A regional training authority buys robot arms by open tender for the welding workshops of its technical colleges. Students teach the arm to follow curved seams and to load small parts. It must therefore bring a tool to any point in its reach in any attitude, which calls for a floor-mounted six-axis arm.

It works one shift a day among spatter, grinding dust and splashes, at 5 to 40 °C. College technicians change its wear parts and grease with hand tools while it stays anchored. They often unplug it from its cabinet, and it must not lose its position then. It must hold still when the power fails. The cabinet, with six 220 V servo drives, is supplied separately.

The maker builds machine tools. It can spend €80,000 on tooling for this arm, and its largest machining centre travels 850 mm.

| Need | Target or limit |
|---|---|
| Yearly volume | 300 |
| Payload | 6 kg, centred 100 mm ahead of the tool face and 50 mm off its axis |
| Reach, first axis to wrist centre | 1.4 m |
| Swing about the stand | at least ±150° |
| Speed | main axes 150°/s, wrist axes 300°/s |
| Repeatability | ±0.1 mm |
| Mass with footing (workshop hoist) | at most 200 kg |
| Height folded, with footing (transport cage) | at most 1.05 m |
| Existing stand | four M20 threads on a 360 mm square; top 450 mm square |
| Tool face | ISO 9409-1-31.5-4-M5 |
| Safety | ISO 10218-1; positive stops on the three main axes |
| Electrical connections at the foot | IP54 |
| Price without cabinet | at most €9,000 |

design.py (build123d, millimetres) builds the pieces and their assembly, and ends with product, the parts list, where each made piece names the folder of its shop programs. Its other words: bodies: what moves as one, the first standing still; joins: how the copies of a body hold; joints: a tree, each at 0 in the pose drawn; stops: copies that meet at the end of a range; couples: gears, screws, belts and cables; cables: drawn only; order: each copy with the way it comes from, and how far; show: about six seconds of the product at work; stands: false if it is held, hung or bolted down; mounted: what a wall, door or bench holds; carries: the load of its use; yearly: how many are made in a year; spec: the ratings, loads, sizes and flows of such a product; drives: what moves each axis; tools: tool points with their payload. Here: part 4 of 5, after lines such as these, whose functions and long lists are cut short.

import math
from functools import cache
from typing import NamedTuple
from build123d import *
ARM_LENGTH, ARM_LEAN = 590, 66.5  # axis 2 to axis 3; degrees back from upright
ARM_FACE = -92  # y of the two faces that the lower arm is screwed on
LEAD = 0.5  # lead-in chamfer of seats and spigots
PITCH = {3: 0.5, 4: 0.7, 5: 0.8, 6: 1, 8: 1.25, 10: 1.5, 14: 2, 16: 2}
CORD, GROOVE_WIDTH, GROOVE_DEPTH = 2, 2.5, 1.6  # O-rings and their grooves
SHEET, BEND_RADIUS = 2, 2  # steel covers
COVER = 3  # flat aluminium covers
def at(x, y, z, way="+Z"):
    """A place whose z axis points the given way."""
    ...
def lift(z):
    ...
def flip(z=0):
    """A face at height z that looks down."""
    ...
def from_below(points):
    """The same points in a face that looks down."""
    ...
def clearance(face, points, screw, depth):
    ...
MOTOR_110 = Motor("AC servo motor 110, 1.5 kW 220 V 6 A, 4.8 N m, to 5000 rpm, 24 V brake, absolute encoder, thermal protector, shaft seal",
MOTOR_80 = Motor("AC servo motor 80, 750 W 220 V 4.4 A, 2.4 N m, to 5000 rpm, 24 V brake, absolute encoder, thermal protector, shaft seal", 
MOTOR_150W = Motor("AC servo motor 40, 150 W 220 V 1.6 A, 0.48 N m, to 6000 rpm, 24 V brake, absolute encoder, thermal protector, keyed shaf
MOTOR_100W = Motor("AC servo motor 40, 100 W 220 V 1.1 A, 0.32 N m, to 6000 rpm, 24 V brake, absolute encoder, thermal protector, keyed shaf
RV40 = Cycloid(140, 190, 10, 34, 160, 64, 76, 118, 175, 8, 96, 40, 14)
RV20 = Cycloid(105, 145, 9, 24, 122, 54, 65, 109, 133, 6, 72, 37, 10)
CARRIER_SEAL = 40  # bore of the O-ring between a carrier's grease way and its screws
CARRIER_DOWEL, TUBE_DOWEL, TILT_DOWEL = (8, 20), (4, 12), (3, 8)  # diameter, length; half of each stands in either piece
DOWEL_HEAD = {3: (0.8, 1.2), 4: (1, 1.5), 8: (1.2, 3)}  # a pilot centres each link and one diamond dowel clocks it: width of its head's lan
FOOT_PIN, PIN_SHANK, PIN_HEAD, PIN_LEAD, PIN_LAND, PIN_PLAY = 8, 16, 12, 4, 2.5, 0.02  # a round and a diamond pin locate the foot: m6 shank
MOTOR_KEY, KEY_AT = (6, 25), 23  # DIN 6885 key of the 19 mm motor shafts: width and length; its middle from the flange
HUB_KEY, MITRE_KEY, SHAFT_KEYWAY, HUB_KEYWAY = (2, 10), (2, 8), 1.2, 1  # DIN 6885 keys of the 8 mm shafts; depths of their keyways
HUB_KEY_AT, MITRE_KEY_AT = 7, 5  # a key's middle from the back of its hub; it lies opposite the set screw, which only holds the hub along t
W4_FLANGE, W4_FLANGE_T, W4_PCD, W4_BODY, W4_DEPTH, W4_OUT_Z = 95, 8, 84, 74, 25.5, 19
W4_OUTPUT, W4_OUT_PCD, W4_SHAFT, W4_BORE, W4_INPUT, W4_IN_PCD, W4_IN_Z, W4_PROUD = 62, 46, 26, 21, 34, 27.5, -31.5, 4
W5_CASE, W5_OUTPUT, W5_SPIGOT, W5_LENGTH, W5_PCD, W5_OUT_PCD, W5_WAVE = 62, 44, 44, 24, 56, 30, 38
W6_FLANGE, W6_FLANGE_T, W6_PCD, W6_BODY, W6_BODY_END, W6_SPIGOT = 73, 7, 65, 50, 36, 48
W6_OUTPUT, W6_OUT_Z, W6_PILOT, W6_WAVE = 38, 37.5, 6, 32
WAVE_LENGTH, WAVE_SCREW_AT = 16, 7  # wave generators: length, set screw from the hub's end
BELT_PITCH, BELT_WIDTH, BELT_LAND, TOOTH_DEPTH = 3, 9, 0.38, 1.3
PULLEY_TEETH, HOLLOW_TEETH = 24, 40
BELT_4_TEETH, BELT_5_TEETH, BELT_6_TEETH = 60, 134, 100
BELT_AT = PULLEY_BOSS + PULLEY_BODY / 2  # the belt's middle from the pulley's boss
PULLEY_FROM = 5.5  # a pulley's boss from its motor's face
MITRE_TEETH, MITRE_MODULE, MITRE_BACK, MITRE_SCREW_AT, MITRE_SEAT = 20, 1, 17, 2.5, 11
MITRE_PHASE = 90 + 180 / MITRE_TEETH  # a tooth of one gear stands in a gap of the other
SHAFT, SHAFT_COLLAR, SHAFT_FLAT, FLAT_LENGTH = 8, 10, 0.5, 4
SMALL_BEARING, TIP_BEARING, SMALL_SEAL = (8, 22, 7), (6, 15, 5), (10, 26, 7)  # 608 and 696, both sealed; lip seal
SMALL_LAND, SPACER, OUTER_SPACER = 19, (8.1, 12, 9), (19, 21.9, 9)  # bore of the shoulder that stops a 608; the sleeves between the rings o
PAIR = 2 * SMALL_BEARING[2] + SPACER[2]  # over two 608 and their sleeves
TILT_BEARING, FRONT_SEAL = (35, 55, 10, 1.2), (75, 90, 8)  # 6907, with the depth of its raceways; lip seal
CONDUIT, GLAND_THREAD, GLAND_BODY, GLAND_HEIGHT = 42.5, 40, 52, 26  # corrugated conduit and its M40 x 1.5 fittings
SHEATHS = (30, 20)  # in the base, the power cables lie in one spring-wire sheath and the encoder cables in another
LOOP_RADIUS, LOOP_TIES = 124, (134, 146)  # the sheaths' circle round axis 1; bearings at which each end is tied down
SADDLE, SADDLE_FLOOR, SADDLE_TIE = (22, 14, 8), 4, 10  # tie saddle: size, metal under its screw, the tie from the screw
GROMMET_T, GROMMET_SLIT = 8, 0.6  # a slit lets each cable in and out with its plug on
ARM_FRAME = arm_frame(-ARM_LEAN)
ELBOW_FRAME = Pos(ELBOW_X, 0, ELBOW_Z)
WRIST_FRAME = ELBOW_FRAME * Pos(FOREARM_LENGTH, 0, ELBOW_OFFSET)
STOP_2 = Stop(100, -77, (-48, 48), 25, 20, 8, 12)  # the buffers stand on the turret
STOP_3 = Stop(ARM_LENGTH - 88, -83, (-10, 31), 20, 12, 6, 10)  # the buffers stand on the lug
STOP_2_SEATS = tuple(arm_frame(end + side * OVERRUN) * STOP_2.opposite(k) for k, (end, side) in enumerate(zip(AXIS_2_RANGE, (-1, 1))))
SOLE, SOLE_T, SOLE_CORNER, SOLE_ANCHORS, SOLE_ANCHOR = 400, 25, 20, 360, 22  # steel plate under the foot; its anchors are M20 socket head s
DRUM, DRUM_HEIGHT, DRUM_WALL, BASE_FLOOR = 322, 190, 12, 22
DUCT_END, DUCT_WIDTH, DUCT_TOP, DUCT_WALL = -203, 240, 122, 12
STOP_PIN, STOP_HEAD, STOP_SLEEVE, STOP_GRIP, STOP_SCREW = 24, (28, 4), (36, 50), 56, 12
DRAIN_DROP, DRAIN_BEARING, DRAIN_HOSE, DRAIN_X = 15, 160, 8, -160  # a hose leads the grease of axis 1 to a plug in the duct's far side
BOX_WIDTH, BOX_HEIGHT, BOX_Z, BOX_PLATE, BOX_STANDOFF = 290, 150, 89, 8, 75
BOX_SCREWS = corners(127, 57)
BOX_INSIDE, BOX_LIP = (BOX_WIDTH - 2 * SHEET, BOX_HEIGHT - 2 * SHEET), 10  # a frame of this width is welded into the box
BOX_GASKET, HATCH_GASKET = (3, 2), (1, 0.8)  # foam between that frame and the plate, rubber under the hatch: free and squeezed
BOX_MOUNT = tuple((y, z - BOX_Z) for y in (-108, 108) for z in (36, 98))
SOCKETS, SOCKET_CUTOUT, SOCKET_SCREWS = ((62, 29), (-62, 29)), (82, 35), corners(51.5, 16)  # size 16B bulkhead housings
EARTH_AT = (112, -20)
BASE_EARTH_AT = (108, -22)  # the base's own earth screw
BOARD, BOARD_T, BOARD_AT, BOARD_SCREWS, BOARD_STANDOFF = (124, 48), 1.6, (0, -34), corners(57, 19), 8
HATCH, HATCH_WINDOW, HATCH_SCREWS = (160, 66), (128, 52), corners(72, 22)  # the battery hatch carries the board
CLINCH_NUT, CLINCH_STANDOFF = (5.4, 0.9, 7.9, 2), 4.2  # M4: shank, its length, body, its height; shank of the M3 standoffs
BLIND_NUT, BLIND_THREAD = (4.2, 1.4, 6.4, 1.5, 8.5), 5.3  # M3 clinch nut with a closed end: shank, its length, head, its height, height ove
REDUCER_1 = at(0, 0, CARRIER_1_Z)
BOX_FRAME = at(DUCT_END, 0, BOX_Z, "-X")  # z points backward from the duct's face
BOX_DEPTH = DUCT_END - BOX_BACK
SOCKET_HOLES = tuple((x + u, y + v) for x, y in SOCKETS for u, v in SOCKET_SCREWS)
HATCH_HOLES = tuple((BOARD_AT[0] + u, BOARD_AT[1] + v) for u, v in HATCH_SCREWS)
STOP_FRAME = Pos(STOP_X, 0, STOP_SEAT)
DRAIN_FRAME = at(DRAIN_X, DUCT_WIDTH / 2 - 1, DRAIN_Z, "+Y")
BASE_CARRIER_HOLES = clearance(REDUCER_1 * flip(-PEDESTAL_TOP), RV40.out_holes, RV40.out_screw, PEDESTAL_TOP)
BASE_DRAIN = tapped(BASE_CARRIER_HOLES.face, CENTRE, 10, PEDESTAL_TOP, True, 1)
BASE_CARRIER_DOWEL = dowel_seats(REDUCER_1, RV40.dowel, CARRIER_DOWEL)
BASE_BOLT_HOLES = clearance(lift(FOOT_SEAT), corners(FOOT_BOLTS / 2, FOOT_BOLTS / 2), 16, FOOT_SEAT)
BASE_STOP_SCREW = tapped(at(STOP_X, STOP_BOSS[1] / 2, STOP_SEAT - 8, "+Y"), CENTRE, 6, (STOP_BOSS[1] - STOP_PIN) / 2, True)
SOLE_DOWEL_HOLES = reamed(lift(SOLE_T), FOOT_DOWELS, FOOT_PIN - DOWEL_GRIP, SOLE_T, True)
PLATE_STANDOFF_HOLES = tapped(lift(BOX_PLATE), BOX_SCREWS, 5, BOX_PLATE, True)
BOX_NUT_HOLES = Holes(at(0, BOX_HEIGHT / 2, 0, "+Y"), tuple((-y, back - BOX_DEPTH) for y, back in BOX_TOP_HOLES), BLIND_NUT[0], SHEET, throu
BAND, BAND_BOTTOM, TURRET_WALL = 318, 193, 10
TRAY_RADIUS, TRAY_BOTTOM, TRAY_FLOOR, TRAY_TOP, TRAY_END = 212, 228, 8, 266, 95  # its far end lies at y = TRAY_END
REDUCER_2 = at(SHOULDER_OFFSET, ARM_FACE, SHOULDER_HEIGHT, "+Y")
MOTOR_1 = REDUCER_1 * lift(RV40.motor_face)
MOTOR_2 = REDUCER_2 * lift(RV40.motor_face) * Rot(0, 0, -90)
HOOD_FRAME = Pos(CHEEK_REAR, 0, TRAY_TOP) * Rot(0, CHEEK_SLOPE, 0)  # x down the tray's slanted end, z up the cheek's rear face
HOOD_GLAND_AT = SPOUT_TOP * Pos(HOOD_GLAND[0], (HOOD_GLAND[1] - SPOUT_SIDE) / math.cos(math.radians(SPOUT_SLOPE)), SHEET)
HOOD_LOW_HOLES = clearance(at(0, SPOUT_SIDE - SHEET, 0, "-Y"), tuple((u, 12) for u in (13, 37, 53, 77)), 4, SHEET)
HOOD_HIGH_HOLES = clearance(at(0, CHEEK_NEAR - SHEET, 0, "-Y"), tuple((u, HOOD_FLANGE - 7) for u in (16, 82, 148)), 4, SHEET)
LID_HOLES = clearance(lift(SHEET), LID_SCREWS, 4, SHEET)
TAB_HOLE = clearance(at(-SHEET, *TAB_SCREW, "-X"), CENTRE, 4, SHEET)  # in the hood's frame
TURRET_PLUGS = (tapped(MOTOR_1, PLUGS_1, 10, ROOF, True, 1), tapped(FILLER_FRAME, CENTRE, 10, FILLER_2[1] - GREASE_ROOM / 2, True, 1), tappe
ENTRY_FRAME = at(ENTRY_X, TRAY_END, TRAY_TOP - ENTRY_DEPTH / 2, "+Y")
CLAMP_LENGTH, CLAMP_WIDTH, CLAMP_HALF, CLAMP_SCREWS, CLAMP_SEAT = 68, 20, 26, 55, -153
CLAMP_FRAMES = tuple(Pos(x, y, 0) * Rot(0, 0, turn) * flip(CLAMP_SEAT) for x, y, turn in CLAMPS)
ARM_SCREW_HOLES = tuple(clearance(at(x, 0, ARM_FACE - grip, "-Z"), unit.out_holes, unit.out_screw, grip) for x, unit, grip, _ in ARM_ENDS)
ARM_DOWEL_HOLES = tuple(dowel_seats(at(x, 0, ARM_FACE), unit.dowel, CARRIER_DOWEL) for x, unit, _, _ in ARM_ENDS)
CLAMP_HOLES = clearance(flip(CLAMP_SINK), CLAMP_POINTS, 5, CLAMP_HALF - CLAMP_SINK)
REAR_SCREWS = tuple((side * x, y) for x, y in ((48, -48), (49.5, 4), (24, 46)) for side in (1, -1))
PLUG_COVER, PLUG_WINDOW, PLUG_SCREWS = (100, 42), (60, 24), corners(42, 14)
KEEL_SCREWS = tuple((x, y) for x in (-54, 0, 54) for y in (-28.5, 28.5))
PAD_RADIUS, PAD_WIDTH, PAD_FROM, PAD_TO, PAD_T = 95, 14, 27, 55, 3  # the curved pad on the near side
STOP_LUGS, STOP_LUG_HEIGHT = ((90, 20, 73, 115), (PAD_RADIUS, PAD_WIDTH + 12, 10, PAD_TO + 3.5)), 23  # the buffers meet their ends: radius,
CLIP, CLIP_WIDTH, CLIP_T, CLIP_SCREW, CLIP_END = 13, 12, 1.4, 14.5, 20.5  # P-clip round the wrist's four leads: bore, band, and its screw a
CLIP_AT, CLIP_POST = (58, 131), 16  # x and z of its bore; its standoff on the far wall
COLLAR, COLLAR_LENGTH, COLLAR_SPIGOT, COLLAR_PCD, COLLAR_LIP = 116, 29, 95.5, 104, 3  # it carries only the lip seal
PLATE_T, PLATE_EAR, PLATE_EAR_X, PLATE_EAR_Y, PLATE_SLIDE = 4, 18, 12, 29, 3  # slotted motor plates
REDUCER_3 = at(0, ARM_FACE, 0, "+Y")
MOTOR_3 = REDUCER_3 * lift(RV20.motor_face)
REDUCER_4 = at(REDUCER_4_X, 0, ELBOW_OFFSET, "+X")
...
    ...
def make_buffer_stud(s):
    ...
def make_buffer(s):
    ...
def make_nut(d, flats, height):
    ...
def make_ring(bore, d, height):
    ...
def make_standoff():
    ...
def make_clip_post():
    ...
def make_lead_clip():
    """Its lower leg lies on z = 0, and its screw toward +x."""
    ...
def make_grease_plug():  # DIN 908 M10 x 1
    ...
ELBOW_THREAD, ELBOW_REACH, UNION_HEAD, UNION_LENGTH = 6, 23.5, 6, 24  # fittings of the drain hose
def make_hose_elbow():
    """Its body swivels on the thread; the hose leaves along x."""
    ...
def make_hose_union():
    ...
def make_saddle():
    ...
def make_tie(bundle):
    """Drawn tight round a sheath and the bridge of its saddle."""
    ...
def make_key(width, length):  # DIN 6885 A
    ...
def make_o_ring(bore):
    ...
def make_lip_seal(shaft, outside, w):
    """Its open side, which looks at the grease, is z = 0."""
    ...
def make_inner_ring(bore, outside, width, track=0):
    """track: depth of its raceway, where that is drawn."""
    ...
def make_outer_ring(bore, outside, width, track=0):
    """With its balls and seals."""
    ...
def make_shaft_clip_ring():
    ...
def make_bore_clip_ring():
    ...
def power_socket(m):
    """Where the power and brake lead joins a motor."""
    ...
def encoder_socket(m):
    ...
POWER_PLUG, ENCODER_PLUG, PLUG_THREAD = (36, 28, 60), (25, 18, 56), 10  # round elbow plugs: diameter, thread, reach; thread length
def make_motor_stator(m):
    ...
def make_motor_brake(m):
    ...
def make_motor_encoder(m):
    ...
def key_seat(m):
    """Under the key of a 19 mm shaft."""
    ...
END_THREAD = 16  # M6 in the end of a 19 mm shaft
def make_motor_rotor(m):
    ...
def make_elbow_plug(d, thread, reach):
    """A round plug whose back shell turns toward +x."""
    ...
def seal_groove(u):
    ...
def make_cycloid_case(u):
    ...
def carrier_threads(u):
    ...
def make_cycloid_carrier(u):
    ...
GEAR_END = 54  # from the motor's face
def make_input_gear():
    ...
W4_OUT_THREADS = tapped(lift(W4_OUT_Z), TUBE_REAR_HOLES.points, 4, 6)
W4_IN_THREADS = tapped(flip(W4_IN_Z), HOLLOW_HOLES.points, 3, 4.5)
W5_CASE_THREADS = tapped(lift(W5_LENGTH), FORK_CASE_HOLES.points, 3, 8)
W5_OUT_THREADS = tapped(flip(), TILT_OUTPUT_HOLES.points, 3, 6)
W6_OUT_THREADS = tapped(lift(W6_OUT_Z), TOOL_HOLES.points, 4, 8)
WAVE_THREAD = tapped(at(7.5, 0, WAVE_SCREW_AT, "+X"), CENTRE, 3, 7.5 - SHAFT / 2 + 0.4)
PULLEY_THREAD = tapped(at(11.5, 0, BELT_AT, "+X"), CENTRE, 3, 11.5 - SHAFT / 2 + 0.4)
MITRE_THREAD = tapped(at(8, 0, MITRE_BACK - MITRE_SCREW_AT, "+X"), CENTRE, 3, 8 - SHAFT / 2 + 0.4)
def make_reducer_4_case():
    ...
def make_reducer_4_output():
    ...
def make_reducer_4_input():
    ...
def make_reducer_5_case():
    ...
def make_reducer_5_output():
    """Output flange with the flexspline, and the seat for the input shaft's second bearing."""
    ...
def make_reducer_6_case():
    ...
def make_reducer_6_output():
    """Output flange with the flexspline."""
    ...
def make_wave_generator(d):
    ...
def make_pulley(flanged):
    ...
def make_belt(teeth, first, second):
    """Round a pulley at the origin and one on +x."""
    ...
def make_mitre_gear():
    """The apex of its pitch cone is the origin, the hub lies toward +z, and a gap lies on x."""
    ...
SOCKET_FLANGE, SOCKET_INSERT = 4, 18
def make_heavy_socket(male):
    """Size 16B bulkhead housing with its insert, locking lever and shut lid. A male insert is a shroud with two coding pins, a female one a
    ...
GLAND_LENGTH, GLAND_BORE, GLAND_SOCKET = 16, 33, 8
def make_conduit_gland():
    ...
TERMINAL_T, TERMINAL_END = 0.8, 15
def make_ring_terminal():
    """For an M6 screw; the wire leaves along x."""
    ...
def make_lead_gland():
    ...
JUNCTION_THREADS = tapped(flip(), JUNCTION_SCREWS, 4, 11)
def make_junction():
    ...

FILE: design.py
def make_wrist_block():
    with BuildPart() as block:
        put(prism(rounded(*WRIST_BLOCK[:2], 2), 0, WRIST_BLOCK[2]))
        machine(clearance(lift(WRIST_BLOCK[2]), WRIST_BLOCK_SCREWS, 3, WRIST_BLOCK[2]))
    return block.part


TOOL_PLUG_BACK = 12


def make_tool_plug():
    """16 mm round socket with its plug in place."""
    with BuildPart() as plug:
        add(turned((0, -TOOL_PLUG_BACK), (8, -TOOL_PLUG_BACK), (8, 0), (10, 0), (10, 3), (8, 3), (8, 6), (9.5, 6), (9.5, 16), (7.5, 17), (7, 34), (5.5, 36), (5.5, 39), (8, 39), (8, 45), (4, 45), (4, 62), (0, 62)))
    return plug.part


# ---------------------------------------------------------------- Where the pieces lie
ORANGE = "#dc4a1e paint"
ON_SOLE = lift(SOLE_T)
BOX, STOP, HOOD, ENTRY, ARM, ELBOW, WRIST = (ON_SOLE * f for f in (BOX_FRAME, STOP_FRAME, HOOD_FRAME, ENTRY_FRAME, ARM_FRAME, ELBOW_FRAME, WRIST_FRAME))
R1, R2, M1, M2 = (ON_SOLE * f for f in (REDUCER_1, REDUCER_2, MOTOR_1, MOTOR_2))
M3, M4, M5, M6 = (ELBOW * MOTOR_3 * Rot(0, 0, 180), ELBOW * MOTOR_4, WRIST * MOTOR_5, WRIST * MOTOR_6)
R3, R4, R5, R6 = ELBOW * REDUCER_3, ELBOW * REDUCER_4, WRIST * REDUCER_5, WRIST * REDUCER_6
CARRIER_2, CARRIER_3 = (ARM * Pos(x, 0, ARM_FACE) for x in (0, ARM_LENGTH))
LID, HOOD_GLAND_FRAME, ELBOW_GLAND_FRAME = ON_SOLE * lift(TRAY_TOP), HOOD * HOOD_GLAND_AT, ELBOW * GLAND_2_FRAME
TUBE, COLLAR_AT, TOOL = ELBOW * TUBE_FRAME, ELBOW * COLLAR_FRAME, WRIST * TOOL_FRAME
HOLLOW = R4 * flip(W4_IN_Z)
FAR_CHEEK, NEAR_CHEEK = (WRIST * side for side in FORK_SIDES)
TRUNNION = WRIST * TRUNNION_FRAME
NECK_GROMMET = WRIST * NECK_FRAME * lift(NECK_SPIGOT - LEAD - GROMMET_T)
POST, LEAD_CLIP = ELBOW * POST_FRAME, ELBOW * CLIP_FRAME
BOX_REAR = BOX * lift(BOX_DEPTH)
HATCH_AT = BOX_REAR * Pos(*BOARD_AT, HATCH_GASKET[1])
BOARD_FRAME = HATCH_AT * flip(-BOARD_STANDOFF)
HOSE_ELBOW, HOSE_UNION = ON_SOLE * Rot(0, 0, DRAIN_BEARING) * BASE_DRAIN.face, ON_SOLE * DRAIN_FRAME
SADDLES = [(ON_SOLE * Rot(0, 0, side * bearing) * Pos(LOOP_RADIUS, 0, 0) * Rot(0, 0, side * 90) * floor, sheath)
           for floor in (lift(BASE_FLOOR), flip(BAND_BOTTOM)) for side, sheath in zip((1, -1), SHEATHS) for bearing in LOOP_TIES]
BUFFERS_2, BUFFERS_3 = [ON_SOLE * seat for seat in STOP_2_SEATS], [ARM * STOP_3.on_lug(k) for k in (0, 1)]
SHAFT_5_AT, BEVEL_SHAFT_AT = WRIST * at(0, SHAFT_5_Y, 0, "+Y"), WRIST * at(0, BEVEL_SHAFT_Y, 0, "-Y")
SHAFT_6_AT = WRIST * flip(TILT_BEARINGS) * Rot(0, 0, MITRE_PHASE)
WAVE_5, WAVE_6 = SHAFT_5_AT * flip(-SHAFT_5.collar), SHAFT_6_AT * lift(PAIR)
MITRES = (WRIST * at(0, 0, 0, "-Y"), WRIST * flip() * Rot(0, 0, MITRE_PHASE))
PULLEYS = (*(m * flip(-PULLEY_FROM) for m in (M4, M5, M6)), FAR_CHEEK * lift(PULLEY_FROM), NEAR_CHEEK * lift(PULLEY_FROM))
PAIRS = (BEVEL_SHAFT_AT, SHAFT_6_AT)
SMALL_BEARINGS = (SHAFT_5_AT, *(shaft * lift(z) for shaft in PAIRS for z in (0, PAIR - SMALL_BEARING[2])))
SMALL_SEALS = (FAR_CHEEK * lift(CAP_SEAL - SMALL_SEAL[2]), TRUNNION * lift(-TRUNNION_PILOT))
CLAMP_PLACES = [ARM * f * turn for f in CLAMP_FRAMES for turn in (Location(), flip(2 * CLAMP_HALF))]
POWER_PLUGS = (M1 * power_socket(MOTOR_110) * Rot(0, 0, 180), M2 * power_socket(MOTOR_110))
EARTH_STUD = BOX_REAR * Pos(*EARTH_AT, 0) * flip(-SHEET)
TERMINALS = (EARTH_STUD * Rot(0, 0, 180), EARTH_STUD * lift(TERMINAL_T) * Rot(0, 0, 90), BOX * Pos(*BASE_EARTH_AT, BOX_PLATE) * Rot(0, 0, -120))
ENCODER_PLUGS = (M1 * encoder_socket(MOTOR_110) * Rot(0, 0, 180), M2 * encoder_socket(MOTOR_110))


def on_flat(hub, z):
    """A set screw whose tip bears on a shaft's flat."""
    return hub * at(SHAFT / 2 - SHAFT_FLAT + SET_SCREW, 0, z, "+X")


def seats(frame, holes, above=0):
    return [frame * p for p in holes.places(above)]


def under(frame, points, z):
    """Screws that come from below a face."""
    return [frame * Pos(x, y, 0) * flip(z) for x, y in points]


def over(frame, points, z):
    return [frame * Pos(x, y, z) for x, y in points]


GREASE_PORTS = [HOSE_UNION * lift(UNION_HEAD), *[p for h in TURRET_PLUGS for p in seats(ON_SOLE, h)], *seats(ELBOW, HOUSING_PLUG)]

# name: standard, thread, length, painted, places. Cap screws are class 12.9; on the moving links, they and the set screws go in with thread locker.
SCREWS = {
    "Foot bolt": ("ISO4762", 16, 50, False, seats(ON_SOLE, BASE_BOLT_HOLES, 3)),
    "Saddle screw": ("ISO7380", 5, 12, False, [place * lift(SADDLE_FLOOR) for place, _ in SADDLES]),
    "Box plate screw": ("ISO4762", 6, 16, False, over(BOX, BOX_MOUNT, BOX_PLATE)),
    "Box screw": ("ISO7380", 5, 10, True, over(BOX_REAR, BOX_SCREWS, 0)),
    "Socket screw": ("ISO4762", 4, 12, False, over(BOX_REAR, SOCKET_HOLES, SOCKET_FLANGE)),
    "Earth screw": ("ISO4762", 6, 16, False, [TERMINALS[1] * lift(TERMINAL_T)]),
    "Base earth screw": ("ISO4762", 6, 16, False, [TERMINALS[2] * lift(TERMINAL_T)]),
    "Board screw": ("ISO4762", 3, 6, False, over(BOARD_FRAME, BOARD_SCREWS, BOARD_T)),
    "Hatch screw": ("ISO7380", 4, 8, True, over(HATCH_AT, HATCH_SCREWS, SHEET)),
    "Axis 1 carrier screw": ("ISO4762", 14, 40, False, seats(ON_SOLE, BASE_CARRIER_HOLES)),
    "Axis 1 case screw": ("ISO4762", 8, 40, False, under(R1, RV40.case_holes, RV40.flange_from)),
    "Motor 1 screw": ("ISO4762", 8, 20, False, over(M1, MOTOR_110.holes, MOTOR_110.flange)),
    "Motor 2 screw": ("ISO4762", 8, 20, False, over(M2, MOTOR_110.holes, MOTOR_110.flange)),
    "Gear screw": ("ISO4762", 6, 25, False, [m * flip(-GEAR_END) for m in (M1, M2, M3)]),
    "Lid screw": ("ISO7380", 4, 8, True, seats(LID, LID_HOLES)),
    "Tab screw": ("ISO7380", 4, 10, True, seats(HOOD, TAB_HOLE)),
    "Hood screw": ("ISO7380", 4, 10, True, seats(HOOD, HOOD_LOW_HOLES) + seats(HOOD, HOOD_HIGH_HOLES)),
    "Axis 2 case screw": ("ISO4762", 8, 40, True, under(R2, RV40.case_holes, RV40.flange_from)),
    "Shoulder screw": ("ISO4762", 14, 40, True, seats(ARM, ARM_SCREW_HOLES[0])),
    "Elbow screw": ("ISO4762", 10, 30, True, seats(ARM, ARM_SCREW_HOLES[1])),
    "Clamp screw": ("ISO4762", 5, 55, False, [p for half in CLAMP_PLACES[1::2] for p in seats(half, CLAMP_HOLES)]),
    "Axis 3 case screw": ("ISO4762", 6, 30, True, under(R3, RV20.case_holes, RV20.flange_from)),
    "Motor 3 screw": ("ISO4762", 6, 20, False, over(M3, MOTOR_80.holes, MOTOR_80.flange)),
    "Junction screw": ("ISO4762", 4, 16, True, seats(ELBOW, HOUSING_JUNCTION_HOLES)),
    "Post screw": ("ISO4762", 5, 14, True, seats(ELBOW, HOUSING_POST_HOLE)),
    "Clip screw": ("ISO4762", 5, 10, False, [POST * lift(CLIP_POST + 2 * CLIP_T + 0.2)]),
    "Rear cover screw": ("ISO7380", 4, 10, True, over(ELBOW * REAR_FRAME, REAR_SCREWS, COVER)),
    "Nose cover screw": ("ISO4762", 4, 8, True, over(ELBOW * KEEL_FRAME, KEEL_SCREWS, COVER)),
    "Plug plate screw": ("ISO4762", 4, 10, True, over(ELBOW * PLUG_FRAME, PLUG_SCREWS, COVER)),
    "Axis 4 case screw": ("ISO4762", 3, 16, False, seats(ELBOW, HOUSING_REDUCER_HOLES, W4_FLANGE_T)),
    "Hollow pulley screw": ("ISO4762", 3, 14, False, seats(HOLLOW, HOLLOW_HOLES)),
    "Motor 4 screw": ("ISO4762", 3, 8, False, seats(M4, PLATE_MOTOR_HOLES, MOTOR_150W.flange)),
    "Plate 4 screw": ("ISO4762", 4, 12, False, over(M4, PLATE_POINTS, 0)),
    "Collar screw": ("ISO4762", 4, 40, True, seats(COLLAR_AT, COLLAR_HOLES)),
    "Tube screw": ("ISO4762", 4, 12, False, seats(TUBE, TUBE_REAR_HOLES)),
    "Fork screw": ("ISO4762", 5, 20, False, seats(WRIST, FORK_NECK_HOLES)),
    "Throat screw": ("ISO7380", 4, 8, True, over(WRIST * THROAT_FRAME, THROAT_SCREWS, SHEET)),
    "Motor 5 screw": ("ISO4762", 3, 8, False, seats(M5, PLATE_MOTOR_HOLES, MOTOR_100W.flange)),
    "Motor 6 screw": ("ISO4762", 3, 8, False, seats(M6, PLATE_MOTOR_HOLES, MOTOR_100W.flange)),
    "Plate 5 screw": ("ISO4762", 4, 12, False, under(M5, PLATE_POINTS, -PLATE_T)),
    "Plate 6 screw": ("ISO4762", 4, 12, False, under(M6, PLATE_POINTS, -PLATE_T)),
    "Block screw": ("ISO4762", 3, 25, False, [p for block in WRIST_BLOCK_FRAMES for p in over(WRIST * block, WRIST_BLOCK_SCREWS, WRIST_BLOCK[2])]),
    "Axis 5 case screw": ("ISO4762", 3, 12, False, seats(WRIST, FORK_CASE_HOLES)),
    "Axis 5 output screw": ("ISO4762", 3, 10, False, seats(WRIST, TILT_OUTPUT_HOLES)),
    "Cap screw": ("ISO4762", 3, 10, False, seats(FAR_CHEEK, CAP_HOLES)),
    "Trunnion screw": ("ISO4762", 3, 12, False, seats(TRUNNION, TRUNNION_HOLES)),
    "Far cover screw": ("ISO4762", 4, 30, True, seats(FAR_CHEEK, COVER_HOLES)),
    "Near cover screw": ("ISO4762", 4, 30, True, seats(NEAR_CHEEK, COVER_HOLES)),
    "Axis 6 case screw": ("ISO4762", 4, 16, False, seats(WRIST, TILT_FLANGE_HOLES, W6_FLANGE_T)),
    "Flange screw": ("ISO4762", 4, 10, False, seats(TOOL, TOOL_HOLES)),
}


def screwed(name):
    standard, d, length, _, places = SCREWS[name]
    screw = (make_cap_screw if standard == "ISO4762" else make_button_screw)(d, length)
    return [place * screw for place in places]


def pinned(size, frame, *patterns):
    """Diamond dowels, each pressed in up to its head, with its lands square to the line from the pilot."""
    return [frame * h.face * Pos(x, y, 0) * Rot(0, 0, math.degrees(math.atan2(y, x))) * make_dowel(*size) for h in patterns for x, y in h.points]


def face_seal(bore, place):
    """An O-ring in a face groove, standing proud toward the place's z."""
    return place * lift(CORD / 2 - GROOVE_DEPTH) * make_o_ring(bore)


if __name__ == "__main__":
    motor_plate, pulley, plain_pulley, mitre_gear, clamp_half, wrist_cover = make_motor_plate(), make_pulley(True), make_pulley(False), make_mitre_gear(), make_clamp_half(), make_wrist_cover()
    conduit_gland, grease_plug, set_screw, key, standoff, saddle = make_conduit_gland(), make_grease_plug(), make_set_screw(), make_key(*MOTOR_KEY), make_standoff(), make_saddle()
    assembly = Compound(children=[
        Location() * make_base_plate(),  # Base plate-1
        ON_SOLE * make_base(),  # Base-1
        *[p * make_ring(17, 30, 3) for p in seats(ON_SOLE, BASE_BOLT_HOLES)],  # Foot washer
        *screwed("Foot bolt"),  # Foot bolt
        SOLE_DOWEL_HOLES.places()[0] * make_foot_pin(diamond=False),  # Foot dowel-1
        SOLE_DOWEL_HOLES.places()[1] * make_foot_pin(diamond=True),  # Diamond dowel-1
        STOP * make_stop_pin(),  # Stop pin-1
        STOP * make_ring(STOP_PIN, *STOP_SLEEVE),  # Stop sleeve-1
        ON_SOLE * BASE_STOP_SCREW.face * lift(STOP_SCREW - BASE_STOP_SCREW.depth) * make_set_screw(6, STOP_SCREW),  # Stop set screw-1
        HOSE_ELBOW * make_hose_elbow(),  # Hose elbow-1
        HOSE_UNION * make_hose_union(),  # Hose union-1
        *[p * saddle for p, _ in SADDLES],  # Tie saddle
        *screwed("Saddle screw"),  # Saddle screw
        *[p * make_tie(sheath) for p, sheath in SADDLES if sheath == SHEATHS[0]],  # Power sheath tie
        *[p * make_tie(sheath) for p, sheath in SADDLES if sheath == SHEATHS[1]],  # Signal sheath tie
        BOX * make_box_plate(),  # Box plate-1
        *screwed("Box plate screw"),  # Box plate screw
        BOX * make_duct_grommet(),  # Duct grommet-1
        *[p * make_ring_terminal() for p in TERMINALS],  # Ring terminal
        *screwed("Base earth screw"),  # Base earth screw
        *[p * standoff for p in seats(BOX, PLATE_STANDOFF_HOLES)],  # Box standoff
        BOX * make_connector_box(),  # Connector box-1
        *[BOX * Rot(0, 0, turn) * at(BOX_INSIDE[0] / 2, 0, 0, "+X") * make_box_side() for turn in (0, 180)],  # Box side
        BOX * lift(BOX_PLATE + BOX_GASKET[1]) * make_box_frame(),  # Box frame-1
        BOX * lift(BOX_PLATE) * make_box_gasket(),  # Box gasket-1
        *[p * flip() * make_blind_nut() for p in seats(BOX, BOX_NUT_HOLES, -SHEET)],  # Blind nut
        *screwed("Box screw"),  # Box screw
        BOX_REAR * Pos(*SOCKETS[0]) * make_heavy_socket(male=False),  # Signal socket-1
        BOX_REAR * Pos(*SOCKETS[1]) * make_heavy_socket(male=True),  # Heavy socket-1
        *screwed("Socket screw"),  # Socket screw
        *[p * make_nut(4, 7, 3.2) for p in under(BOX_REAR, SOCKET_HOLES, -SHEET)],  # Socket nut
        *screwed("Earth screw"),  # Earth screw
        BOX_REAR * Pos(*EARTH_AT, 0) * make_nut(6, 10, 5.2),  # Earth nut-1
        *[p * make_clinch_nut() for p in under(BOX_REAR, HATCH_HOLES, -SHEET)],  # Hatch nut
        HATCH_AT * make_battery_hatch(),  # Battery hatch-1
        HATCH_AT * lift(-HATCH_GASKET[1]) * make_hatch_gasket(),  # Hatch gasket-1
        *screwed("Hatch screw"),  # Hatch screw
        *[p * make_ring(3, CLINCH_STANDOFF, BOARD_STANDOFF + SHEET) for p in under(HATCH_AT, BOARD_SCREWS, SHEET)],  # Board standoff
        BOARD_FRAME * make_battery_board(),  # Battery board-1
        *screwed("Board screw"),  # Board screw

        ON_SOLE * make_turret(),  # Turret-1
        *[p * make_cycloid_case(RV40) for p in (R1, R2)],  # Large reducer case
        *[p * make_cycloid_carrier(RV40) for p in (R1, CARRIER_2)],  # Large reducer carrier
        *[p * make_input_gear() for p in (M1, M2)],  # Large reducer input gear
        *[p * lift(seal_groove(RV40)) * make_o_ring(RV40.pilot - 3.2) for p in (R1, R2)],  # Large case O-ring
        *[face_seal(CARRIER_SEAL, p * flip()) for p in (R1, CARRIER_2)],  # Large carrier O-ring
        *(pinned(CARRIER_DOWEL, ON_SOLE, BASE_CARRIER_DOWEL) + pinned(CARRIER_DOWEL, ARM, *ARM_DOWEL_HOLES)),  # Carrier dowel
        *screwed("Axis 1 case screw"),  # Axis 1 case screw
        *screwed("Axis 1 carrier screw"),  # Axis 1 carrier screw
        *screwed("Axis 2 case screw"),  # Axis 2 case screw
        *[p * make_motor_stator(MOTOR_110) for p in (M1, M2)],  # Large motor stator
        *[p * make_motor_brake(MOTOR_110) for p in (M1, M2)],  # Large motor brake
        *[p * make_motor_encoder(MOTOR_110) for p in (M1, M2)],  # Large motor encoder
        *[p * make_motor_rotor(MOTOR_110) for p in (M1, M2)],  # Large motor rotor
        *[face_seal(MOTOR_110.spigot + 5, p) for p in (M1, M2)],  # Large motor O-ring
        *[p * key_seat(MOTOR_110) * key for p in (M1, M2, M3)],  # Motor key
        *screwed("Gear screw"),  # Gear screw
        *screwed("Motor 1 screw"),  # Motor 1 screw
        *screwed("Motor 2 screw"),  # Motor 2 screw
        *[p * make_elbow_plug(*POWER_PLUG) for p in POWER_PLUGS],  # Power plug
        *[p * make_elbow_plug(*ENCODER_PLUG) for p in ENCODER_PLUGS],  # Encoder plug
        *[p * make_ring(10.2, 14, 1) for p in GREASE_PORTS],  # Sealing ring
        *[p * lift(1) * grease_plug for p in GREASE_PORTS],  # Grease plug
        ENTRY * lift(-GROMMET_T - 1.5) * make_entry_grommet(),  # Entry grommet-1
        *[p * make_buffer_stud(STOP_2) for p in BUFFERS_2],  # Shoulder buffer stud
        *[p * make_buffer(STOP_2) for p in BUFFERS_2],  # Shoulder buffer
        LID * make_tray_lid(),  # Tray lid-1
        *screwed("Lid screw"),  # Lid screw
        *screwed("Tab screw"),  # Tab screw
        HOOD * make_hood(),  # Hood-1
        *screwed("Hood screw"),  # Hood screw
        *[p * conduit_gland for p in (HOOD_GLAND_FRAME, ELBOW_GLAND_FRAME * Rot(0, 0, 180))],  # Conduit gland

        *[p * make_nut(GLAND_THREAD, 46, 6) for p in (HOOD_GLAND_FRAME * flip(-SHEET), ELBOW_GLAND_FRAME * flip(-HOUSING_GLAND_HOLE.depth))],  # Gland nut

        ARM * make_lower_arm(),  # Lower arm-1
        *screwed("Shoulder screw"),  # Shoulder screw
        *screwed("Elbow screw"),  # Elbow screw
        *[p * make_buffer_stud(STOP_3) for p in BUFFERS_3],  # Elbow buffer stud
        *[p * make_buffer(STOP_3) for p in BUFFERS_3],  # Elbow buffer
        *[p * clamp_half for p in CLAMP_PLACES],  # Clamp half
        *screwed("Clamp screw"),  # Clamp screw

        ELBOW * make_elbow_housing(),  # Elbow housing-1
        R3 * make_cycloid_case(RV20),  # Elbow reducer case-1
        CARRIER_3 * make_cycloid_carrier(RV20),  # Elbow reducer carrier-1
        M3 * make_input_gear(),  # Elbow reducer input gear-1
        R3 * lift(seal_groove(RV20)) * make_o_ring(RV20.pilot - 3.2),  # Elbow case O-ring-1
        face_seal(CARRIER_SEAL, CARRIER_3 * flip()),  # Elbow carrier O-ring-1
        *screwed("Axis 3 case screw"),  # Axis 3 case screw
        M3 * make_motor_stator(MOTOR_80),  # Elbow motor stator-1
        M3 * make_motor_brake(MOTOR_80),  # Elbow motor brake-1
        M3 * make_motor_encoder(MOTOR_80),  # Elbow motor encoder-1
        M3 * make_motor_rotor(MOTOR_80),  # Elbow motor rotor-1
        face_seal(MOTOR_80.spigot + 5, M3),  # Elbow motor O-ring-1
        *screwed("Motor 3 screw"),  # Motor 3 screw
        *[p * make_lead_gland() for p in seats(ELBOW, HOUSING_LEAD_HOLES)],  # Lead gland
        ELBOW * JUNCTION_FRAME * make_junction(),  # Harness plug block-1
        *screwed("Junction screw"),  # Junction screw
        POST * make_clip_post(),  # Clip post-1
        *screwed("Post screw"),  # Post screw
        LEAD_CLIP * make_lead_clip(),  # Lead clip-1
        *screwed("Clip screw"),  # Clip screw
        ELBOW * REAR_FRAME * make_rear_cover(),  # Rear cover-1
        *screwed("Rear cover screw"),  # Rear cover screw
        ELBOW * KEEL_FRAME * make_nose_cover(),  # Nose cover-1
        *screwed("Nose cover screw"),  # Nose cover screw
        ELBOW * PLUG_FRAME * make_plug_plate(),  # Plug plate-1
        *screwed("Plug plate screw"),  # Plug plate screw
        ELBOW * PLUG_FRAME * lift(COVER) * make_tool_plug(),  # Tool plug-1
        ELBOW * PLUG_FRAME * flip() * make_nut(16, 19, 3),  # Tool plug nut-1
        ELBOW * NEAR_SIDE * lift(STOP_LUG_HEIGHT - PAD_T) * make_elbow_pad(),  # Elbow pad-1

        R4 * make_reducer_4_case(),  # Forearm reducer case-1
        R4 * make_reducer_4_output(),  # Forearm reducer output-1
        R4 * make_reducer_4_input(),  # Forearm reducer input-1
        *screwed("Axis 4 case screw"),  # Axis 4 case screw
        HOLLOW * make_hollow_pulley(),  # Hollow pulley-1
        *screwed("Hollow pulley screw"),  # Hollow pulley screw
        M4 * make_motor_stator(MOTOR_150W),  # Forearm motor stator-1
        M4 * make_motor_brake(MOTOR_150W),  # Forearm motor brake-1
        M4 * make_motor_encoder(MOTOR_150W),  # Forearm motor encoder-1
        M4 * make_motor_rotor(MOTOR_150W),  # Forearm motor rotor-1
        *[p * motor_plate for p in (M4, M5, M6)],  # Motor plate
        *screwed("Motor 4 screw"),  # Motor 4 screw
        *screwed("Plate 4 screw"),  # Plate 4 screw
        *[p * pulley for p in PULLEYS[:3]],  # Pulley
        *[p * plain_pulley for p in PULLEYS[3:]],  # Plain pulley
        *[p * small_key_seat(HUB_KEY_AT) * make_key(*HUB_KEY) for p in PULLEYS],  # Pulley key
        *[on_flat(p, BELT_AT) * set_screw for p in PULLEYS],  # Pulley set screw
        PULLEYS[0] * lift(BELT_AT) * make_belt(BELT_4_TEETH, PULLEY_TEETH, HOLLOW_TEETH),  # Axis 4 belt-1
        COLLAR_AT * make_collar(),  # Collar-1
        *screwed("Collar screw"),  # Collar screw
        COLLAR_AT * lift(COLLAR_LENGTH - COLLAR_LIP - FRONT_SEAL[2]) * make_lip_seal(*FRONT_SEAL),  # Lip seal-1
        TUBE * make_forearm_tube(),  # Forearm tube-1
        *screwed("Tube screw"),  # Tube screw
        *pinned(TUBE_DOWEL, TUBE, TUBE_REAR_DOWEL, TUBE_FRONT_DOWEL),  # Tube dowel
        TUBE * make_wire_liner(),  # Wire liner-1

        WRIST * make_wrist_fork(),  # Wrist fork-1
        *screwed("Fork screw"),  # Fork screw
        NECK_GROMMET * make_neck_grommet(),  # Neck grommet-1
        WRIST * THROAT_FRAME * make_throat_cover(),  # Throat cover-1
        *screwed("Throat screw"),  # Throat screw
        *[p * make_motor_stator(MOTOR_100W) for p in (M5, M6)],  # Wrist motor stator
        *[p * make_motor_brake(MOTOR_100W) for p in (M5, M6)],  # Wrist motor brake
        *[p * make_motor_encoder(MOTOR_100W) for p in (M5, M6)],  # Wrist motor encoder
        *[p * make_motor_rotor(MOTOR_100W) for p in (M5, M6)],  # Wrist motor rotor
        *screwed("Motor 5 screw"),  # Motor 5 screw
        *screwed("Motor 6 screw"),  # Motor 6 screw
        *screwed("Plate 5 screw"),  # Plate 5 screw
        *screwed("Plate 6 screw"),  # Plate 6 screw
        *[WRIST * p * make_wrist_block() for p in WRIST_BLOCK_FRAMES],  # Wrist plug block
        *screwed("Block screw"),  # Block screw
        PULLEYS[1] * lift(BELT_AT) * make_belt(BELT_5_TEETH, PULLEY_TEETH, PULLEY_TEETH),  # Axis 5 belt-1
        PULLEYS[2] * lift(BELT_AT) * make_belt(BELT_6_TEETH, PULLEY_TEETH, PULLEY_TEETH),  # Axis 6 belt-1
        *[p * wrist_cover for p in (FAR_CHEEK, NEAR_CHEEK)],  # Wrist cover
        *screwed("Far cover screw"),  # Far cover screw
        *screwed("Near cover screw"),  # Near cover screw
        R5 * make_reducer_5_case(),  # Wrist reducer case-1
        R5 * make_reducer_5_output(),  # Wrist reducer output-1
        WAVE_5 * make_wave_generator(W5_WAVE),  # Wrist reducer wave generator-1
        *screwed("Axis 5 case screw"),  # Axis 5 case screw
        *screwed("Axis 5 output screw"),  # Axis 5 output screw
        *pinned(TILT_DOWEL, WRIST, TILT_DOWEL_HOLES),  # Tilt dowel
        face_seal(OUTPUT_5_RING, R5),  # Wrist output O-ring-1
        FAR_CHEEK * make_input_cap(),  # Input cap-1
        *screwed("Cap screw"),  # Cap screw
        FAR_CHEEK * lift(CAP_RING[1]) * make_o_ring(CAP_RING[0]),  # Cap O-ring-1
        *[p * make_lip_seal(*SMALL_SEAL) for p in SMALL_SEALS],  # Shaft seal
        SHAFT_5_AT * make_input_shaft_5(),  # Axis 5 input shaft-1
        *[p * make_outer_ring(*SMALL_BEARING) for p in SMALL_BEARINGS],  # Small bearing outer ring
        *[p * make_inner_ring(*SMALL_BEARING) for p in SMALL_BEARINGS],  # Small bearing inner ring
        *[p * lift(SMALL_BEARING[2]) * make_ring(*SPACER) for p in PAIRS],  # Bearing spacer
        *[p * lift(SMALL_BEARING[2]) * make_ring(*OUTER_SPACER) for p in PAIRS],  # Outer spacer
        R5 * lift(TIP_BEARING_Z) * make_outer_ring(*TIP_BEARING),  # Tip bearing outer ring-1
        R5 * lift(TIP_BEARING_Z) * make_inner_ring(*TIP_BEARING),  # Tip bearing inner ring-1
        *[on_flat(p, WAVE_SCREW_AT) * set_screw for p in (WAVE_5, WAVE_6)],  # Wave set screw
        *[p * small_key_seat(HUB_KEY_AT) * make_key(*HUB_KEY) for p in (WAVE_5, WAVE_6)],  # Wave key

        WRIST * make_tilt_body(),  # Tilting body-1
        TRUNNION * make_trunnion(),  # Trunnion-1
        *screwed("Trunnion screw"),  # Trunnion screw
        TRUNNION * lift(TRUNNION_RING[1]) * make_o_ring(TRUNNION_RING[0]),  # Trunnion O-ring-1
        NEAR_CHEEK * lift(-CHEEK_T) * make_outer_ring(*TILT_BEARING),  # Tilt bearing outer ring-1
        NEAR_CHEEK * lift(-CHEEK_T) * make_inner_ring(*TILT_BEARING),  # Tilt bearing inner ring-1
        NEAR_CHEEK * make_shaft_clip_ring(),  # Trunnion circlip-1
        BEVEL_SHAFT_AT * make_bevel_shaft(),  # Bevel shaft-1
        *[p * mitre_gear for p in MITRES],  # Mitre gear
        *[p * small_key_seat(MITRE_BACK - MITRE_KEY_AT) * make_key(*MITRE_KEY) for p in MITRES],  # Mitre key
        *[on_flat(p, MITRE_BACK - MITRE_SCREW_AT) * set_screw for p in MITRES],  # Mitre set screw
        SHAFT_6_AT * make_input_shaft_6(),  # Axis 6 input shaft-1
        *[p * lift(PAIR) * make_bore_clip_ring() for p in PAIRS],  # Bore circlip
        face_seal(CASE_6_RING, R6),  # Flange case O-ring-1
        R6 * make_reducer_6_case(),  # Flange reducer case-1
        R6 * make_reducer_6_output(),  # Flange reducer output-1
        WAVE_6 * make_wave_generator(W6_WAVE),  # Flange reducer wave generator-1
        *screwed("Axis 6 case screw"),  # Axis 6 case screw
        TOOL * make_tool_flange(),  # Tool flange-1
        *screwed("Flange screw"),  # Flange screw
        *pinned(TUBE_DOWEL, TOOL, TOOL_DOWEL_HOLES._replace(face=flip(), points=from_below(TOOL_DOWEL_HOLES.points))),  # Flange dowel
    ])


# ---------------------------------------------------------------- The product
def made(folder, material, finish, **more):
    return {"folder": folder, "material": material, "finish": finish, **more}


def bought(name, material, finish, grams=None, *threads, **more):
    listed = [t for group in threads for t in group]
    return {"bought": name, "material": material, "finish": finish, **({"grams": grams} if grams else {}), **({"threads": listed} if listed else {}), **more}


def inside(h):
    """The threads of a hole pattern."""
    return [{"male": False, "d": h.d, "pitch": h.pitch, "from": tuple(p.position), "to": tuple((p * lift(-h.depth)).position)} for p in h.places()]


def thread(male, d, pitch, start, end, place=Location()):
    return [{"male": male, "d": d, "pitch": pitch, "from": tuple((place * lift(start)).position), "to": tuple((place * lift(end)).position)}]


def motor_pieces(name, m, finish):
    large, keyed = m is MOTOR_110, m.shaft > SHAFT
    return {f"{name} motor stator": bought(m.name, "electrical steel", "black paint", 0.58 * m.grams, thread(True, POWER_PLUG[1], 1.5, 0, PLUG_THREAD, power_socket(m)) * large),
            f"{name} motor brake": bought(m.name, "steel", "black paint", 0.18 * m.grams),
            f"{name} motor encoder": bought(m.name, "aluminium", finish, 0.05 * m.grams, thread(True, ENCODER_PLUG[1], 1.5, 0, PLUG_THREAD, encoder_socket(m)) * large),
            f"{name} motor rotor": bought(m.name, "steel", "bright steel", 0.19 * m.grams, thread(False, 6, 1, -m.shaft_length, END_THREAD - m.shaft_length) * keyed)}


def cycloid_pieces(name, title, u, grams):
    return {f"{name} reducer case": bought(title, "alloy steel", ORANGE, 0.36 * grams),
            f"{name} reducer carrier": bought(title, "alloy steel", "grey steel", 0.64 * grams, inside(carrier_threads(u))),
            f"{name} reducer input gear": bought(title, "case-hardened steel", "bright steel", 160)}


def bearing_pieces(name, title, grams):
    return {f"{name} bearing outer ring": bought(title, "bearing steel", "bright steel", 0.7 * grams), f"{name} bearing inner ring": bought(title, "bearing steel", "bright steel", 0.3 * grams)}


def o_ring(bore):
    return bought(f"ORING {bore:g}x{CORD}", "rubber NBR", "black rubber")


def dowel(d, length):
    return bought(f"hardened dowel pin {d} m6 x {length} with a diamond locating head, {d - PIN_PLAY:g} over lands {DOWEL_HEAD[d][0]:g} wide, {length / 2:g} long with a taper lead",
                  "hardened steel, 60 HRC", "ground steel", round(d * d * length / 207, 2))


def buffer_pieces(name, s):
    title = f"screw-in end stop buffer {s.d} x {s.height}, polyurethane 90 Shore A on a steel plate, stud M{s.screw} x {s.stud}"
    return {f"{name} buffer stud": bought(title, "steel", "zinc steel", s.d / 2, thread(True, s.screw, PITCH[s.screw], 0, -s.stud)), f"{name} buffer": bought(title, "polyurethane rubber", "black rubber")}


RATIO_1, RATIO_3, RATIO_4, RATIO_5, RATIO_6 = 121, 149, 50, 80, 50
WAVE_4_NAME = f"strain wave reducer, hollow unit 20 with sealed crossed roller bearing, {RATIO_4} to 1, 25 N m, bore 21"
WAVE_5_NAME = f"strain wave reducer, flat unit 17 with sealed crossed roller bearing, {RATIO_5} to 1, 19 N m"
WAVE_6_NAME = f"strain wave reducer, unit 14 with sealed crossed roller bearing, ordered with a zero notch, {RATIO_6} to 1, 7 N m"
IRON, CAST_ALUMINIUM, BAR, PLATE, STEEL_SHEET = "ductile iron", "aluminium A356", "aluminium 6061-T6", "aluminium 5052-H32", "steel DC01"

pieces = {
    "Base plate": made("base_plate", "mild steel S235", "#6b5a52 paint"),
    "Base": made("base", IRON, ORANGE),
    "Stop pin": made("stop_pin", "structural steel S355", "zinc steel"),
    "Box plate": made("box_plate", "mild steel S235", ORANGE),
    "Duct grommet": made("duct_grommet", "rubber NBR", "black rubber"),
    "Connector box": made("connector_box", STEEL_SHEET, ORANGE),
    "Battery hatch": made("battery_hatch", STEEL_SHEET, ORANGE),
    "Battery board": made("battery_board", "FR4", "green"),
    "Turret": made("turret", IRON, ORANGE),
    "Tray lid": made("tray_lid", STEEL_SHEET, ORANGE),
    "Hood": made("hood", STEEL_SHEET, ORANGE),
    "Entry grommet": made("entry_grommet", "rubber NBR", "black rubber"),
    "Lower arm": made("lower_arm", IRON, ORANGE),
    "Clamp half": made("clamp_half", "acetal (POM)", "black plastic"),
    "Elbow housing": made("elbow_housing", CAST_ALUMINIUM, ORANGE),
    "Rear cover": made("rear_cover", PLATE, ORANGE),
    "Nose cover": made("nose_cover", PLATE, ORANGE),
    "Plug plate": made("plug_plate", PLATE, ORANGE),
    "Elbow pad": made("elbow_pad", "rubber NBR", "black rubber"),
    "Collar": made("collar", BAR, ORANGE),
    "Forearm tube": made("forearm_tube", BAR, ORANGE),
    "Wire liner": made("wire_liner", "acetal (POM)", "white plastic"),
    "Hollow pulley": made("hollow_pulley", BAR, "aluminium"),
    "Motor plate": made("motor_plate", "mild steel S235", "zinc steel"),
    "Wrist fork": made("wrist_fork", CAST_ALUMINIUM, ORANGE),
    "Throat cover": made("throat_cover", PLATE, ORANGE),
    "Wrist cover": made("wrist_cover", CAST_ALUMINIUM, ORANGE),
    "Tilting body": made("tilt_body", BAR, ORANGE),
    "Trunnion": made("trunnion", "steel C45", "blackened steel"),
    "Input cap": made("input_cap", BAR, "aluminium"),
    "Axis 5 input shaft": made("input_shaft_5", "steel C45", "bright steel"),
    "Bevel shaft": made("bevel_shaft", "steel C45", "bright steel"),
    "Axis 6 input shaft": made("input_shaft_6", "steel C45", "bright steel"),
    "Tool flange": made("tool_flange", "steel C45", "blackened steel"),
    "Box side": made("box_side", STEEL_SHEET, ORANGE),
    "Box frame": made("box_frame", STEEL_SHEET, ORANGE),
    "Box gasket": made("box_gasket", "foam", "black rubber"),
    "Hatch gasket": made("hatch_gasket", "rubber NBR", "black rubber"),
    "Neck grommet": made("neck_grommet", "rubber NBR", "black rubber"),

    **motor_pieces("Large", MOTOR_110, "dark grey paint"), **motor_pieces("Elbow", MOTOR_80, "dark grey paint"),
    **motor_pieces("Forearm", MOTOR_150W, "black plastic"), **motor_pieces("Wrist", MOTOR_100W, "black plastic"),
    **cycloid_pieces("Large", f"cycloidal reducer, size 40, {RATIO_1} to 1, 412 N m, with main bearings and input gear", RV40, 9300),
    **cycloid_pieces("Elbow", f"cycloidal reducer, size 20, {RATIO_3} to 1, 167 N m, with main bearings and input gear", RV20, 4500),
    "Forearm reducer case": bought(WAVE_4_NAME, "alloy steel", "grey steel", 938),
    "Forearm reducer output": bought(WAVE_4_NAME, "bearing steel", "bright steel", 276, inside(W4_OUT_THREADS)),
    "Forearm reducer input": bought(WAVE_4_NAME, "alloy steel", "bright steel", 120, inside(W4_IN_THREADS)),
    "Wrist reducer case": bought(WAVE_5_NAME, "alloy steel", "grey steel", 280, inside(W5_CASE_THREADS)),
    "Wrist reducer output": bought(WAVE_5_NAME, "bearing steel", "bright steel", 110, inside(W5_OUT_THREADS)),
    "Wrist reducer wave generator": bought(WAVE_5_NAME, "bearing steel", "bright steel", 55, inside(WAVE_THREAD)),
    "Flange reducer case": bought(WAVE_6_NAME, "alloy steel", "bright steel", 370),
    "Flange reducer output": bought(WAVE_6_NAME, "bearing steel", "bright steel", 110, inside(W6_OUT_THREADS)),
    "Flange reducer wave generator": bought(WAVE_6_NAME, "bearing steel", "bright steel", 40, inside(WAVE_THREAD)),
    "Pulley": bought(f"hubless flanged pulley for round-tooth belts of 3 mm pitch, {PULLEY_TEETH} teeth, 9 wide, bore 8 with keyway 2", "aluminium 6061", "aluminium", 12, inside(PULLEY_THREAD)),
    "Plain pulley": bought(f"hubless pulley without flanges for round-tooth belts of 3 mm pitch, {PULLEY_TEETH} teeth, 9 wide, bore 8 with keyway 2", "aluminium 6061", "aluminium", 10, inside(PULLEY_THREAD)),
    **{f"Axis {axis} belt": bought(f"timing belt round-tooth 3 mm, 9 wide, endless, {teeth * BELT_PITCH} long, {teeth} teeth", "rubber", "black rubber", teeth / 17, flexible=True)
       for axis, teeth in ((4, BELT_4_TEETH), (5, BELT_5_TEETH), (6, BELT_6_TEETH))},
    "Mitre gear": bought(f"mitre gear, module {MITRE_MODULE}, {MITRE_TEETH} teeth, bore 8 with keyway 2, case-hardened and lapped", "case-hardened steel", "bright steel", 15, inside(MITRE_THREAD)),
    **bearing_pieces("Small", "BEARING 608", 12), **bearing_pieces("Tip", "BEARING 696", 4),
    **bearing_pieces("Tilt", "ball bearing 6907-2RS, 35 x 55 x 10", 75),
    "Bearing spacer": bought("ground spacer sleeve 8.1 x 12 x 9, steel", "steel", "bright steel", 4.3),
    "Outer spacer": bought("ground spacer sleeve 19 x 21.9 x 9, steel", "steel", "bright steel", 6.6),
    "Lip seal": bought("rotary shaft seal 75 x 90 x 8, type A, nbr", "rubber", "black rubber", 32),
    "Shaft seal": bought("rotary shaft seal 10 x 26 x 7, type A, fkm", "rubber", "black rubber", 6),
    **{f"{name} dowel": bought(f"hardened dowel pin {FOOT_PIN} m6 x {PIN_SHANK + PIN_HEAD} with a {head} locating head, f7, {PIN_HEAD} long with a taper lead", "hardened steel, 60 HRC", "ground steel", grams)
       for name, head, grams in (("Foot", "round", 10.6), ("Diamond", "diamond", 9.4))},
    "Carrier dowel": dowel(*CARRIER_DOWEL), "Tube dowel": dowel(*TUBE_DOWEL), "Tilt dowel": dowel(*TILT_DOWEL), "Flange dowel": dowel(*TUBE_DOWEL),
    **buffer_pieces("Shoulder", STOP_2), **buffer_pieces("Elbow", STOP_3),
    "Stop sleeve": bought("hollow polyurethane spring 36 x 24 x 50, 90 Shore A", "polyurethane rubber", ORANGE),
    "Stop set screw": {"bought": f"ISO4026 M6x{STOP_SCREW}"},
    "Trunnion circlip": bought("shaft circlip DIN 471 35 x 1.5, groove 33 x 1.6", "spring steel", "blackened spring steel", 4.066),
    "Bore circlip": bought("bore circlip DIN 472 22 x 1, groove 23 x 1.1", "spring steel", "blackened spring steel", 1.012),
    "Large case O-ring": o_ring(RV40.pilot - 3.2), "Large carrier O-ring": o_ring(CARRIER_SEAL), "Large motor O-ring": o_ring(MOTOR_110.spigot + 5),
    "Elbow case O-ring": o_ring(RV20.pilot - 3.2), "Elbow carrier O-ring": o_ring(CARRIER_SEAL), "Elbow motor O-ring": o_ring(MOTOR_80.spigot + 5),
    "Cap O-ring": o_ring(CAP_RING[0]), "Trunnion O-ring": o_ring(TRUNNION_RING[0]), "Wrist output O-ring": o_ring(OUTPUT_5_RING), "Flange case O-ring": o_ring(CASE_6_RING),
    "Motor key": bought("parallel key DIN6885 A 6 x 6 x 25, steel C45", "steel C45", "bright steel", 6.7),
    **{f"{name} key": bought(f"parallel key DIN6885 A {width} x {width} x {length}, steel C45", "steel C45", "bright steel", grams)
       for name, (width, length), grams in (("Pulley", HUB_KEY, 0.3), ("Wave", HUB_KEY, 0.3), ("Mitre", MITRE_KEY, 0.24))},
    "Grease plug": bought("screw plug DIN908 M10x1, steel, hexagon socket 5", "mild steel S235", "zinc steel", 7.3, thread(True, 10, 1, 0, -8)),
    "Hose elbow": bought("push-in swivel elbow M10x1 for 8 mm grease hose", "brass", "nickel", 30, thread(True, 10, 1, 0, -ELBOW_THREAD)),
    "Hose union": bought("push-in bulkhead union M16x1.5 for 8 mm grease hose, port M10x1", "brass", "nickel", 36, thread(True, 16, 1.5, 0, -DUCT_WALL), thread(False, 10, 1, UNION_HEAD, UNION_HEAD - 9)),
    "Tie saddle": bought("screw-on saddle for cable ties to 9 mm, M5", "PA6", "black plastic", 2),
    **{f"{name} sheath tie": bought("heavy cable tie, 7.6 wide, nylon, 540 N", "PA6", "black plastic", 2.5) for name in ("Power", "Signal")},
    "Sealing ring": bought("flat sealing ring DIN 7603 10 x 14 x 1, copper, for M10", "copper, annealed", "copper", 0.64),
    "Ring terminal": bought("crimp ring terminal M6, bare, 1.5-2.5 mm2", "copper, tinned", "tin", 1.06),
    "Power plug": bought("round elbow plug size 18, power and brake, 20 A", "aluminium", "#3d4434 paint", 110, thread(False, POWER_PLUG[1], 1.5, 0, PLUG_THREAD + 1)),
    "Encoder plug": bought("round elbow plug size 12, encoder, shielded", "aluminium", "#3d4434 paint", 50, thread(False, ENCODER_PLUG[1], 1.5, 0, PLUG_THREAD + 1)),
    "Heavy socket": bought("heavy connector 16B, bulkhead housing with lever and flange gasket, coded male modular insert: 6 poles 40 A and 36 poles 16 A, 500 V", "aluminium", "light grey paint", 280),
    "Signal socket": bought("heavy connector 16B, bulkhead housing with lever and flange gasket, coded female 72-pole crimp insert, 250 V 10 A", "aluminium", "light grey paint", 260),
    "Conduit gland": bought("conduit fitting 42.5, straight, in which the conduit swivels, M40x1.5, with a strain relief gland for two cables", "PA6", "black plastic", 38, thread(True, GLAND_THREAD, 1.5, 0, -GLAND_LENGTH)),
    "Gland nut": bought("gland lock nut M40x1.5", "PA6", "black plastic", 6, thread(False, GLAND_THREAD, 1.5, 0, 6)),
    "Lead gland": bought("cable gland M16x1.5, for 4 to 8 mm", "PA6", "black plastic", 7, thread(True, 16, 1.5, 0, -8)),
    "Harness plug block": bought("modular plug block, keyed, for motors 3 to 6 and the tool, 400 V 16 A", "PA6", "grey plastic", 70, inside(JUNCTION_THREADS)),
    "Wrist plug block": bought("plug block, keyed, for one motor with brake and encoder, 250 V 10 A", "PA6", "grey plastic", 12),
    "Tool plug": bought("round panel socket 16 mm with plug, 7 pins, 24 V 4 A", "brass", "nickel", 40, thread(True, 16, 1, 0, -TOOL_PLUG_BACK)),
    "Tool plug nut": bought("panel nut M16x1", "brass", "nickel", 3, thread(False, 16, 1, 0, 3)),
    "Box standoff": bought(f"hexagon standoff M5 x {BOX_STANDOFF}, male and female", "steel", "zinc steel", 33, thread(True, 5, 0.8, 0, -8), thread(False, 5, 0.8, BOX_STANDOFF, BOX_STANDOFF - 12)),
    "Board standoff": {"bought": f"STANDOFF M3x{BOARD_STANDOFF + SHEET}"},
    "Hatch nut": {"bought": "CLINCH M4"},
    "Blind nut": bought("clinch nut M3, blind, with a closed end, for sheet from 1.4", "steel", "zinc steel", 0.9, thread(False, 3, 0.5, -BLIND_NUT[1], BLIND_THREAD)),
    "Clip post": bought(f"hexagon standoff M5 x {CLIP_POST}, female at both ends", "steel", "zinc steel", 5, thread(False, 5, 0.8, 0, CLIP_POST)),
    "Lead clip": bought(f"nylon P-clip {CLIP}, {CLIP_WIDTH} wide, for M5", "PA6", "black plastic", 1.3),
    "Foot washer": {"bought": "ISO7089 M16"},
    "Socket nut": {"bought": "ISO4032 M4"},
    "Earth nut": {"bought": "ISO4032 M6", "finish": "brass"},
    **{f"{name} set screw": {"bought": f"ISO4026 M3x{SET_SCREW}"} for name in ("Pulley", "Wave", "Mitre")},
    **{name: {"bought": f"{standard} M{d}x{length}", "finish": ORANGE if painted else "blackened steel"} for name, (standard, d, length, painted, _) in SCREWS.items()},
}


def copies(*names):
    """All copies of these screws; other names stand for themselves."""
    return [c for name in names for c in ([f"{name}-{k + 1}" for k in range(len(SCREWS[name][4]))] if name in SCREWS else [name])]


def some(name, *numbers):
    return [f"{name}-{n}" for n in numbers]


def casing(name, n=1):
    return [f"{name} motor {part}-{n}" for part in ("stator", "brake", "encoder")]


def bearing(name, n=1):
    return [f"{name} bearing {side} ring-{n}" for side in ("outer", "inner")]


def plugs(*numbers):
    return some("Sealing ring", *numbers) + some("Grease plug", *numbers)


def pulley_of(n):
    return [f"Pulley-{n}" if n <= 3 else f"Plain pulley-{n - 3}", f"Pulley key-{n}", f"Pulley set screw-{n}"]


def buffer(name, n):
    return [f"{name} buffer stud-{n}", f"{name} buffer-{n}"]


def ties(*numbers):
    return some("Power sheath tie", *numbers) + some("Signal sheath tie", *numbers)


bodies = {
    "base": ["Base plate-1", "Base-1"],
    "turret": copies("Turret-1", *some("Large reducer case", 1, 2), *some("Large case O-ring", 1, 2), "Axis 1 case screw", "Axis 2 case screw", *casing("Large", 1), *casing("Large", 2),
                     *some("Large motor O-ring", 1, 2), "Motor 1 screw", "Motor 2 screw", *some("Power plug", 1, 2), *some("Encoder plug", 1, 2), *plugs(2, 3, 4),
                     *some("Tie saddle", 5, 6, 7, 8), *some("Saddle screw", 5, 6, 7, 8), *ties(3, 4), *buffer("Shoulder", 1), *buffer("Shoulder", 2),
                     "Entry grommet-1", "Tray lid-1", "Lid screw", "Tab screw", "Hood-1", "Hood screw", "Conduit gland-1", "Gland nut-1"),
    "lower arm": copies("Lower arm-1", "Large reducer carrier-2", "Large carrier O-ring-2", "Shoulder screw", "Elbow reducer carrier-1", "Elbow carrier O-ring-1", "Elbow screw",
                        *some("Carrier dowel", 2, 3), *buffer("Elbow", 1), *buffer("Elbow", 2), *some("Clamp half", 1, 2, 3, 4), "Clamp screw"),
    "elbow": copies("Elbow housing-1", "Elbow reducer case-1", "Elbow case O-ring-1", "Axis 3 case screw", *casing("Elbow"), "Elbow motor O-ring-1", "Motor 3 screw", *plugs(5, 6),
                    *some("Lead gland", 1, 2), "Harness plug block-1", "Junction screw", "Clip post-1", "Post screw", "Lead clip-1", "Clip screw",
                    "Rear cover-1", "Rear cover screw", "Nose cover-1", "Nose cover screw", "Plug plate-1",
                    "Plug plate screw", "Tool plug-1", "Tool plug nut-1", "Elbow pad-1", "Conduit gland-2", "Gland nut-2", "Forearm reducer case-1", "Axis 4 case screw", *casing("Forearm"),
                    "Motor plate-1", "Motor 4 screw", "Plate 4 screw", "Axis 4 belt-1", "Collar-1", "Collar screw", "Lip seal-1"),
    "forearm": copies("Forearm tube-1", "Tube screw", *some("Tube dowel", 1, 2), "Wire liner-1", "Forearm reducer output-1", "Wrist fork-1", "Fork screw", "Neck grommet-1", "Throat cover-1", "Throat screw",
                      *casing("Wrist", 1), *casing("Wrist", 2), *some("Motor plate", 2, 3), "Motor 5 screw", "Motor 6 screw", "Plate 5 screw", "Plate 6 screw", "Axis 5 belt-1", "Axis 6 belt-1",
                      *some("Wrist cover", 1, 2), "Far cover screw", "Near cover screw", "Wrist reducer case-1", "Axis 5 case screw", "Input cap-1", "Cap screw",
                      "Cap O-ring-1", "Shaft seal-1", "Small bearing outer ring-1", "Tilt bearing outer ring-1", *some("Wrist plug block", 1, 2), "Block screw"),

    "wrist": copies("Tilting body-1", "Wrist reducer output-1", "Axis 5 output screw", "Trunnion-1", "Trunnion screw", "Tilt bearing inner ring-1", "Trunnion circlip-1",
                    "Tilt dowel-1", "Wrist output O-ring-1", "Trunnion O-ring-1", "Shaft seal-2", "Tip bearing outer ring-1",
                    *some("Small bearing outer ring", 2, 3, 4, 5), *some("Outer spacer", 1, 2), *some("Bore circlip", 1, 2), "Flange reducer case-1", "Flange case O-ring-1", "Axis 6 case screw"),
    "flange": copies("Tool flange-1", "Flange screw", "Flange dowel-1", "Flange reducer output-1"),
    "rotor 1": ["Large motor rotor-1", "Large reducer input gear-1", "Motor key-1", "Gear screw-1"],
